Collectors who furnish 1:12 dollhouses want a white spindle-back kitchen chair that arrives ready to place. Cheap ones wobble or come apart when they are picked up by the back. We need a side chair without arms that looks right beside painted kitchen furniture. It is set by hand into a room scene, pushed under a miniature table, and now and then seats a doll of up to 60 g.

It is sold as a collector's article for ages 14 and over, and lives in dry rooms. We plan 20,000 a year. Shops will sell it for about 5 euros, so it must cost us no more than 3 to make. No joint should show through the top of the seat or of the back.

We are a miniatures workshop with spraying, laser cutting, resin and white-metal casting, sawing, planing, steam bending, CNC routing, drilling, turning and hand assembly. Our suppliers sell board, dowel, veneer, plastic sheet, wire, moulded parts, adhesives and paints.

| Need | Target or limit |
|---|---|
| Height of the seat's top | 33 to 41 mm |
| Overall height | 95 mm at most |
| Overall width | 65 mm at most |
| Overall depth | 55 mm at most |
| Opening under the table, for seat and feet | 50 mm wide, 50 mm high |
| Mass | 15 g at most |
| Finger pressed on the middle of the seat | 10 N, no damage |
| Push or pull on the top of the back, seat held | 5 N, no damage |
| Tilt in any direction without falling over | 10 degrees |
| Gap under any foot on a flat table | 0.3 mm at most |
| Coating | EN 71-3 |
| Factory cost | 3 euros at most |

The designer's answer:

**What the small size does to the loads**

A 60 g doll weighs 0.6 N, so the hand governs: 10 N on the seat and 5 N on the back. The chair is a set of thin sticks with joints a few millimetres deep. Bending where a stick enters its hole matters more than the strength of the slab.

**Whole chair or many sticks**

| Option | Result against the brief |
|---|---|
| Cast in white metal | About 17 cm³ at 7 g/cm³ is 120 g, against 15 g |
| Moulded plastic | Light, but a mould at an assumed 30,000 euros adds 1.50 a chair over the first 20,000, half the cost limit |
| Wood, rear legs running up into the back | Each stick has to change direction at the seat, so it can't be turned straight |
| Wood, every leg and upright socketed into the seat | Straight turnings, jigs and cutters only |

I take the last. The seat is the hub: four legs enter from below and five uprights from above, and a crest rail caps the uprights. Four stretchers tie the legs. That makes 15 pieces and 22 blind glued sockets.

The wood is maple: pale under white paint, and close-grained enough to turn to a 2.75 mm tenon. The chair comes to about 12 g.

**Feet wide, sockets inside the seat**

The seat's top is 37 mm up, 444 mm at full size. The feet's centres stand 19.4 mm to each side and 17.7 mm fore and aft. Upright legs there would put the edge of a 2.8 mm socket 20.8 mm out, beyond the seat's 20.7 mm half width at the rear. So the legs splay 7° both ways, which brings them in to 15.6 and 13.9 mm at the seat's underside. Across the feet the chair measures 44 mm, and goes into the 50 mm opening.

With 10 N on the middle, each leg carries 2.5 N. The centre of its foot lies 3.85 mm outside its socket each way, 5.4 mm on the diagonal, and the foot touches the floor a little nearer in, so the moment is at most 2.5 × 5.4 = 14 N mm. On a 2.75 mm tenon that is 14 / 2.04 = 7 MPa, against roughly 100 for maple in bending, even with no help from the stretchers.

The stretchers hold the spread. If the seat joints gave way like hinges, a cross stretcher would pull 2.5 × 3.85 / 20 = 0.5 N. All four at one height would be tidier, but both holes in a leg reach its centre and would meet. I set the side pair at 14.8 mm and the cross pair at 11.5 mm, which leaves 3.3 − 2.1 = 1.2 mm of wood between the holes.

**Two sets of sockets in one 5.5 mm seat**

A post's socket reaches 4.6 mm down with its drill point, and a leg's 3.8 mm up. Together they exceed the thickness, so they must pass each other sideways. The uprights stand in one row 17.8 mm behind the middle of the legs, which keeps 1.0 mm of wood between a post's socket and a rear leg's. At least 0.9 mm remains beyond every drill point, so nothing shows.

**A back that fans**

The rail is 56 mm long. Parallel uprights spaced to carry it would put the posts at the seat's edge. Instead the feet stand 7.75 mm apart and fan out by 4.5° from one to the next, to about 10.4 mm apart at the rail. The rail runs 7 mm past the outer sticks' axes. Its ends bow 2.5 mm forward, toward the sitter, for looks.

The back leans 8°. At 20° the chair would be about 56 mm deep, over the limit.

Height costs strength. The rail's top is 46 mm above the seat along the back, so a 5 N push shared by five puts 1 × 46 = 46 N mm on each foot. The socket wall then bears 6 × 46 / (2.75 × 3.55²) = 8 MPa, against about 10 for maple across the grain. A back at the 95 mm limit would bring that to 10. I stay at 83 mm overall.

Two posts frame three spindles. The posts are housed 1 mm deep in the seat and stand on a shoulder there. They alone bottom in the rail, so they set its height.

**Getting slanted sticks into two rigid pieces**

The uprights go into the seat one at a time, each along its own axis. The seat must drop over four slanted legs at once, and the rail over five fanned tips. Close sockets would jam. A second pass of the drill, square to the face, opens one side of these mouths: four in the seat and four in the rail. The other side keeps the close fit. In the seat this is the outer side, where the legs' spread bears.

Turned tenons have 0.05 mm of play for glue, and every end that enters a socket has a 0.25 mm chamfer. The lower tenons of the uprights are 2.75 mm and the upper ones 2.35 mm, so none can be built in upside down.

**Pieces and processes**

The cost limit favours repeated cuts: all four legs come off the lathe alike, nine seat sockets share one drill, and the stretchers are stock dowel.

| Piece | Count | Material | Process | What it asks of the shape |
|---|---|---|---|---|
| Seat | 1 | Maple board | Routed; drilled in a jig; edges rounded with a cutter | Hollows of 20 mm radius or more; flat faces |
| Crest rail | 1 | Maple strip | Outline routed flat, bow routed on edge; drilled in a jig; long edges rounded with a cutter | 1.3 mm radius at the foot of the step |
| Leg | 2 right, 2 left | 6.35 mm maple dowel | Turned, then drilled in a vee jig | Grooves with a 0.3 mm root |
| Back post | 2 | 6 mm maple dowel | Turned, parted off | The same root; no deep grooves |
| Back spindle | 3 | 6 mm maple dowel | Turned, parted off | Parallel ends |
| Stretcher | 2 side, 2 cross | 2 mm maple dowel | Chamfered, parted off | One diameter |

Every piece is painted white, with tenons and sockets masked because the glue needs bare wood. We buy board, dowel, white PVA glue, a gap-filling glue for the eased sockets and a paint declared to EN 71-3.

**Order of assembly**

1. Glue a side stretcher between a front and a rear leg, twice.
2. Join the two frames with the cross stretchers. The ends bottom in the legs and so space them.
3. Press the seat straight down onto the legs, and level the base on a flat plate.
4. Glue in the spindles and posts, thicker tenon down.
5. Press the rail on along the back until the posts bottom.
6. Wipe off the surplus glue and let the chair set in a jig.

**Check against the brief**

| Target | Verdict |
|---|---|
| Seat's top 33 to 41 mm | Met: 37 |
| Height, width, depth | Met: 83 of 95, 56 of 65 and 46.7 of 55 mm |
| Table opening | Met: 44 mm across the feet, 37 high, of 50 each way |
| Mass 15 g | Met: about 12 g |
| 10 N on the middle of the seat | Met by calculation for tenon, 7 MPa (of roughly 100), and seat, under 1; not shown for the leg socket: 3.4 (of about 10) only if glue fills its eased side |
| 5 N on the back | Not shown, and to be tested: 8 of 10 MPa if five share evenly; a push on the rail right above one post could put about 3 of the 5 N on it, or 24 MPa. The posts' lower tenons must be thicker and longer, in a thicker seat |
| 10° tilt | Met when empty, to be tested with a doll: the chair's centre of mass is about 6 mm behind the middle and 39 up, the rear feet touch at 16.8, so it falls at about 15° |
| Feet within 0.3 mm | To be tested; it rests on the levelling step |
| No joint through the top of seat or back | Met: at least 0.9 mm of wood beyond every drill point |
| EN 71-3 | To be tested on the painted chair |
| 3 euros | Not costed. Shared turnings, stock dowel and the lack of moulds serve it; masking works against it. Materials and labour must be added up before release |

Weak spots that remain:

- The spindles' necks and the posts' grooves are the likeliest to break in a fall, which I haven't designed for.
- A finger pressed right over one leg loads that joint up to four times as much as the central case. Without help from the stretchers its socket would then see about 14 MPa, more than maple bears across the grain. Either the stretchers' share is shown to bring that below 10, or the leg tenons must be longer or thicker.
- The eight eased sockets are open by 0.3 to 0.5 mm on one side of the mouth, and rely on glue there. White PVA shrinks in such gaps, so these joints need a gap-filling glue, still to be chosen and tried.
- The bow makes the posts lean back only 5.7°, against 8° in the middle.

design.py (build123d, millimetres) builds the pieces and their assembly, and ends with product, the parts list, where each made piece names the folder of its shop programs. Its other words: joins: how the copies of a body hold; order: each copy with the way it comes from, and how far; carries: the load of its use; yearly: how many are made in a year; spec: the ratings, loads, sizes and flows of such a product.

FILE: design.py
"""Spindle-back dollhouse chair at 1:12: fifteen wooden pieces, glued into sockets and painted white."""
from math import copysign, cos, radians, sin, tan

from build123d import *


WOOD = "maple"
PLAY = 0.05  # glue gap on the diameter of every turned tenon
LEAD_IN = 0.25  # chamfer on every end that enters a socket
DRILL_POINT = 118  # at the floor of every socket
SEATED = (LEAD_IN + PLAY / 2) / tan(radians(DRILL_POINT / 2))  # a chamfered tip bottoms so far into the drill's cone
SEAT_SOCKET = 2.8  # all nine
RAIL_SOCKET = 2.4  # all five
EASE_SHORT = 0.3  # the drill's second pass stops short of the floor
EDGE_R = 0.5  # softened edges of seat and rail
GROOVE_R = 0.3  # root of the grooves between beads
GROOVE = True  # marks a hollow that has this root

# Seat
SEAT_TOP = 37
SEAT_T = 5.5
SEAT_FRONT = -20.3
SEAT_BACK = 22.2
FRONT_CORNER_R = 4
FRONT_TRIM = 0.7  # the front edge cuts across its rounded corners
BACK_CORNER_R = 3
SEAT_SIDE = [(SEAT_FRONT - FRONT_TRIM, 21), (-15.5, 21), (-6.5, 20.2), (2.5, 20.9), (11.5, 20.1), (18.5, 20.7), (SEAT_BACK, 20.7)]  # y, half width

# Legs; a turning is listed by its crests and hollows: height along it, diameter
FOOT_X = 19.4
FOOT_Y = 17.7
SPLAY = 7  # sideways, and fore and aft
FOOT_D = 5.8
FOOT_R = 2
LEG_LENGTH = 35  # with its tenon
LEG = [(FOOT_R, FOOT_D), (4, 4.7, GROOVE), (5.9, 5.7), (9.7, 4.8), (13.6, 5.6), (15.4, 4.8, GROOVE), (17.3, 5.6), (21.1, 4.8),
       (24.4, 5.4), (26.9, 4.1, GROOVE), (29.7, 5), (31.4, 4.4)]

# Stretchers
STRETCHER_D = 2  # stock dowel
STRETCHER_SOCKET = 2.1  # takes the dowel's scatter and the glue
SIDE_Z = 14.8
CROSS_Z = 11.5
SIDE_LENGTH = 32  # with the ends in the legs
CROSS_LENGTH = 36  # with the ends in the legs

# Back; heights along the uprights count from the seat
BACK_Y = 17.8  # the uprights' feet stand in one row, so that the posts' sockets clear those of the rear legs
LEAN = 8
PITCH = 7.75  # at the seat
FAN = 4.5  # from one upright to the next
BACK_H = 33.2  # seat to rail
UPRIGHT_TOP = 37
UPRIGHT_FOOT = -3.8
POST_SHOULDER = -1  # housed in the seat
POST_HOUSING = 3.5
POST = [(POST_SHOULDER, POST_HOUSING - PLAY), (0.4, POST_HOUSING - PLAY), (1.8, 3.8), (3.5, 3, GROOVE), (5.1, 4), (6.8, 3, GROOVE), (9.4, 4),
        (12, 3, GROOVE), (13.6, 4), (15.2, 3.1, GROOVE), (17.3, 4), (21.4, 3.3), (25.4, 4), (27.3, 3.3, GROOVE), (28.7, 4.2),
        (30.3, 3.2, GROOVE), (32, 3.7), (33.3, 3.5)]
SPINDLE = [(0.5, SEAT_SOCKET - PLAY), (5.6, 3.2, GROOVE), (7.2, 4.3), (8.8, 3.3, GROOVE), (18, 4.4), (25, 3.5, GROOVE), (26.6, 4.6),
           (28.4, 3.3, GROOVE), (33.1, 2.9)]

# Crest rail
RAIL_L = 56
RAIL_T = 4.4
RAIL_BOW_R = 160  # hollow toward the sitter
RAIL_H = 12.7
STEP_TOP = 23
STEP_BASE = 25
SHOULDER_H = 10.6  # at the step
END_H = 8.5  # where the shoulder's line meets the end
END_R = 3.6
STEP_TOP_R = 0.7
STEP_BASE_R = 1.3  # opened out for the cutter

X, Y, Z = Vector(1, 0, 0), Vector(0, 1, 0), Vector(0, 0, 1)
SEAT_PLACE = Pos(0, 0, SEAT_TOP - SEAT_T)
BACK_PLACE = Pos(0, BACK_Y, SEAT_TOP) * Rot(-LEAN, 0, 0)
RAIL_PLACE = BACK_PLACE * Pos(0, 0, BACK_H)
SPINDLES, POSTS = (-1, 0, 1), (-2, 2)  # places across the back
CORNERS = [(1, -1), (-1, 1), (-1, -1), (1, 1)]  # legs drilled to the same hand stand diagonally opposite: two right, then two left


def bow(x):
    """How far the rail comes forward at x."""
    return RAIL_BOW_R - (RAIL_BOW_R**2 - x**2) ** 0.5


def upright_place(i):
    x_at_rail = i * PITCH + BACK_H * tan(radians(i * FAN))
    axis = Vector(x_at_rail - i * PITCH, -bow(x_at_rail), BACK_H)
    return BACK_PLACE * Plane((i * PITCH, 0, 0), x_dir=Y.cross(axis), z_dir=axis).location


def leg_place(sx, sy):
    """The leg stands on the rounded rim of its foot; its x axis points outward."""
    axis = Vector(-sx * tan(radians(SPLAY)), -sy * tan(radians(SPLAY)), 1).normalized()
    tilt = radians(axis.get_angle(Z))
    lift = (FOOT_D / 2 - FOOT_R) * sin(tilt) + FOOT_R * (1 - cos(tilt))
    return Plane((sx * FOOT_X, sy * FOOT_Y, lift), x_dir=(sx * cos(radians(SPLAY)), 0, sin(radians(SPLAY))), z_dir=axis).location


def side_place(sx):
    return Pos(sx * (FOOT_X - SIDE_Z * tan(radians(SPLAY))), 0, SIDE_Z) * Rot(90, 0, 0)


def cross_place(sy):
    return Pos(0, sy * (FOOT_Y - CROSS_Z * tan(radians(SPLAY))), CROSS_Z) * Rot(0, 90, 0)


def socket(piece, stick, end, d):
    """A piece's socket for a stick, with its floor at `end` along the stick: that floor, with z toward the mouth, and the diameter."""
    return piece.inverse() * stick * Pos(0, 0, end) * Rot(180 if end > 0 else 0, 0, 0), d


def eased(sockets):
    """Slanted sockets in a lower face, then a second pass of the drill toward each floor, square to that face.

    It opens one side of the mouth, under the stick's shoulder, so that the piece goes straight down over all its tenons at once"""
    return sockets + [(Pos(floor.position - Z * EASE_SHORT) * Rot(180, 0, 0), d) for floor, d in sockets]


def seat_sockets():
    """Legs and spindles bottom in their sockets; the posts stand on their shoulders."""
    return (eased([socket(SEAT_PLACE, leg_place(*c), LEG_LENGTH - SEATED, SEAT_SOCKET) for c in CORNERS])
            + [socket(SEAT_PLACE, upright_place(i), UPRIGHT_FOOT + SEATED, SEAT_SOCKET) for i in SPINDLES]
            + [socket(SEAT_PLACE, upright_place(i), end, d) for end, d in ((POST_SHOULDER, POST_HOUSING), (UPRIGHT_FOOT, SEAT_SOCKET)) for i in POSTS])


def rail_sockets():
    """The two posts alone bottom, and set the rail's height."""
    middle, *fanned = [socket(RAIL_PLACE, upright_place(i), UPRIGHT_TOP - (SEATED if i in POSTS else 0), RAIL_SOCKET)
                       for i in sorted(SPINDLES + POSTS, key=abs)]
    return [middle, *eased(fanned)]


def leg_sockets(sx):
    """Of the front leg on that side; the rear leg across from it is the same piece. Stretchers bottom in them, and so space the legs."""
    return [socket(leg_place(sx, -1), side_place(sx), SIDE_LENGTH / 2 - SEATED, STRETCHER_SOCKET),
            socket(leg_place(sx, -1), cross_place(-1), sx * (CROSS_LENGTH / 2 - SEATED), STRETCHER_SOCKET)]


def drilled(blank, sockets):
    with BuildPart() as part:
        add(blank)
        for floor, d in sockets:  # blind
            with Locations(floor):
                Cylinder(d / 2, SEAT_T, align=(Align.CENTER, Align.CENTER, Align.MIN), mode=Mode.SUBTRACT)
                Cone(0, d / 2, d / 2 / tan(radians(DRILL_POINT / 2)), align=(Align.CENTER, Align.CENTER, Align.MAX), mode=Mode.SUBTRACT)
    return part.part


def waves(rows, scale=1.0):
    """A line up through crests and hollows (height, width), from each to the next by two tangent arcs."""
    with BuildLine() as line:
        for pair in zip(rows, rows[1:]):
            low, high = sorted(pair, key=lambda row: row[1])
            a, b = Vector(low[1] * scale, low[0]), Vector(high[1] * scale, high[0])
            if a.X == b.X:
                Line(a, b)
                continue
            both_radii = (b - a).length ** 2 / (2 * (b.X - a.X))
            turn = a + (b - a) * (GROOVE_R / both_radii if len(low) > 2 else 0.5)
            TangentArc(a, turn, tangent=(0, b.Y - a.Y))
            TangentArc(b, turn, tangent=(0, a.Y - b.Y))
    return line.line


def tenon(row, end, socket_d):
    """Corners from a turning's last row to its axis: a square shoulder if the row is thicker, the tenon and its chamfer."""
    (z, d), r = row, (socket_d - PLAY) / 2
    shoulder = [(d / 2, z)] if d / 2 > r else []
    return [*shoulder, (r, z), (r, end - copysign(LEAD_IN, end)), (r - LEAD_IN, end), (0, end)]


def leg_section():
    with BuildSketch() as sketch:
        with BuildLine():
            add(waves(LEG, 0.5))
            Polyline(*tenon(LEG[-1], LEG_LENGTH, SEAT_SOCKET), (0, 0), (FOOT_D / 2 - FOOT_R, 0))
            TangentArc((FOOT_D / 2 - FOOT_R, 0), (FOOT_D / 2, FOOT_R), tangent=(1, 0))
        make_face()
    return sketch.face()


def upright_section(rows):
    """The lower tenon is the thicker, so that no upright goes in upside down."""
    with BuildSketch() as sketch:
        with BuildLine():
            add(waves(rows, 0.5))
            Polyline(*tenon(rows[-1], UPRIGHT_TOP, RAIL_SOCKET), *reversed(tenon(rows[0], UPRIGHT_FOOT, SEAT_SOCKET)))
        make_face()
    return sketch.face()


def turned(half_section):
    with BuildPart() as part:
        with BuildSketch(Plane.XZ):
            add(half_section)
        revolve(axis=Axis.Z)
    return part.part


def seat_outline():
    with BuildSketch() as sketch:
        with BuildLine():
            add(waves(SEAT_SIDE))
            mirror(about=Plane.YZ)
            for y, x in (SEAT_SIDE[0], SEAT_SIDE[-1]):
                Line((-x, y), (x, y))
        make_face()
        fillet(sketch.vertices().group_by(Axis.Y)[0], FRONT_CORNER_R)
        fillet(sketch.vertices().group_by(Axis.Y)[-1], BACK_CORNER_R)
        split(bisect_by=Plane((0, SEAT_FRONT, 0), z_dir=Y))
    return sketch.face()


def rail_outline():
    half = [(RAIL_L / 2, 0), (RAIL_L / 2, END_H), (STEP_BASE / 2, SHOULDER_H), (STEP_TOP / 2, RAIL_H)]
    with BuildSketch() as sketch:
        Polygon(*half, *[(-x, z) for x, z in reversed(half)], align=None)
        fillet([v for v in sketch.vertices() if abs(v.X) > STEP_BASE], END_R)
        fillet(sketch.vertices().group_by(Axis.Y)[-2], STEP_BASE_R)
        fillet(sketch.vertices().group_by(Axis.Y)[-1], STEP_TOP_R)
    return sketch.face()


def rail_plan():
    """The bow from above, a little longer than the rail."""
    with BuildSketch() as sketch:
        with Locations((0, -RAIL_BOW_R)):
            Circle(RAIL_BOW_R + RAIL_T / 2)
            Circle(RAIL_BOW_R - RAIL_T / 2, mode=Mode.SUBTRACT)
        Rectangle(RAIL_L + 2, RAIL_L, mode=Mode.INTERSECT)
    return sketch.face()


def seat_blank():
    with BuildPart() as part:
        extrude(seat_outline(), SEAT_T, dir=Z)
        fillet(part.faces().filter_by(Plane.XY).edges(), EDGE_R)
    return part.part


def rail_blank():
    with BuildPart() as part:
        with BuildSketch(Plane.XZ):
            add(rail_outline())
        extrude(amount=2 * RAIL_T, both=True)
        extrude(rail_plan(), 2 * RAIL_H, both=True, mode=Mode.INTERSECT)
        fillet(part.faces().sort_by(SortBy.AREA)[-2:].edges(), EDGE_R)
    return part.part


def make_seat():
    return drilled(seat_blank(), seat_sockets())


def make_crest_rail():
    return drilled(rail_blank(), rail_sockets())


def make_right_hand_leg():
    return drilled(turned(leg_section()), leg_sockets(1))


def make_left_hand_leg():
    return drilled(turned(leg_section()), leg_sockets(-1))


def make_back_post():
    return turned(upright_section(POST))


def make_back_spindle():
    return turned(upright_section(SPINDLE))


def dowel(length):
    with BuildPart() as part:
        Cylinder(STRETCHER_D / 2, length)
        chamfer(part.edges().filter_by(GeomType.CIRCLE), LEAD_IN)
    return part.part


def make_side_stretcher():
    return dowel(SIDE_LENGTH)


def make_cross_stretcher():
    return dowel(CROSS_LENGTH)


if __name__ == "__main__":
    right_leg, left_leg = make_right_hand_leg(), make_left_hand_leg()
    side, cross = make_side_stretcher(), make_cross_stretcher()
    post, spindle = make_back_post(), make_back_spindle()
    assembly = Compound(children=[
        SEAT_PLACE * make_seat(),  # Seat-1
        *[leg_place(*c) * right_leg for c in CORNERS[:2]],  # Right hand leg
        *[leg_place(*c) * left_leg for c in CORNERS[2:]],  # Left hand leg
        *[side_place(sx) * side for sx in (-1, 1)],  # Side stretcher
        *[cross_place(sy) * cross for sy in (-1, 1)],  # Cross stretcher
        *[upright_place(i) * post for i in POSTS],  # Back post
        *[upright_place(i) * spindle for i in SPINDLES],  # Back spindle
        RAIL_PLACE * make_crest_rail(),  # Crest rail-1
    ])

PIECES = ["Seat", "Crest rail", "Right hand leg", "Left hand leg", "Side stretcher", "Cross stretcher", "Back post", "Back spindle"]
FRONT_RIGHT, REAR_LEFT, FRONT_LEFT, REAR_RIGHT = LEGS = ["Right hand leg-1", "Right hand leg-2", "Left hand leg-1", "Left hand leg-2"]
UPRIGHTS = dict(zip(["Back spindle-1", "Back spindle-2", "Back spindle-3", "Back post-1", "Back post-2"], SPINDLES + POSTS))
STRETCHERS = {"Side stretcher-1": (FRONT_LEFT, REAR_LEFT), "Side stretcher-2": (FRONT_RIGHT, REAR_RIGHT),
              "Cross stretcher-1": (FRONT_LEFT, FRONT_RIGHT), "Cross stretcher-2": (REAR_LEFT, REAR_RIGHT)}


def side_frame(name, stretcher):
    front, rear = STRETCHERS[stretcher]
    return {"group": name, "steps": [{"put": [front]}, {"put": [stretcher], "from": Y, "travel": 5}, {"put": [rear], "from": Y, "travel": 5}]}


product = {
    "name": "Dollhouse spindle-back chair",
    "yearly": 20000,
    "pieces": {name: {"folder": name.lower().replace(" ", "_"), "material": WOOD, "finish": "white paint"} for name in PIECES},
    "joins": [*[[stick, "Seat-1", "glue"] for stick in [*LEGS, *UPRIGHTS]],
              *[[upright, "Crest rail-1", "glue"] for upright in UPRIGHTS],
              *[[stretcher, leg, "glue"] for stretcher, legs in STRETCHERS.items() for leg in legs]],
    "order": [side_frame("left frame", "Side stretcher-1"),
              side_frame("right frame", "Side stretcher-2"),
              {"put": ["@left frame"]},
              {"put": ["Cross stretcher-1", "Cross stretcher-2"], "from": X, "travel": 5},
              {"put": ["@right frame"], "from": X, "travel": 5},
              {"put": ["Seat-1"], "from": Z, "travel": 6},
              *[{"put": [upright], "from": Plane(upright_place(i)).z_dir, "travel": 6} for upright, i in UPRIGHTS.items()],
              {"put": ["Crest rail-1"], "from": Plane(RAIL_PLACE).z_dir, "travel": 6}],
    "carries": [{"on": ["Seat-1"], "newtons": 10}],
    "spec": {"size": [RAIL_L, 47, 83], "grams": 12,
             "loads": [{"on": "Crest rail-1", "newtons": 5, "way": way} for way in (Z, Y)]},  # a pull on the rail, a push on the back
}
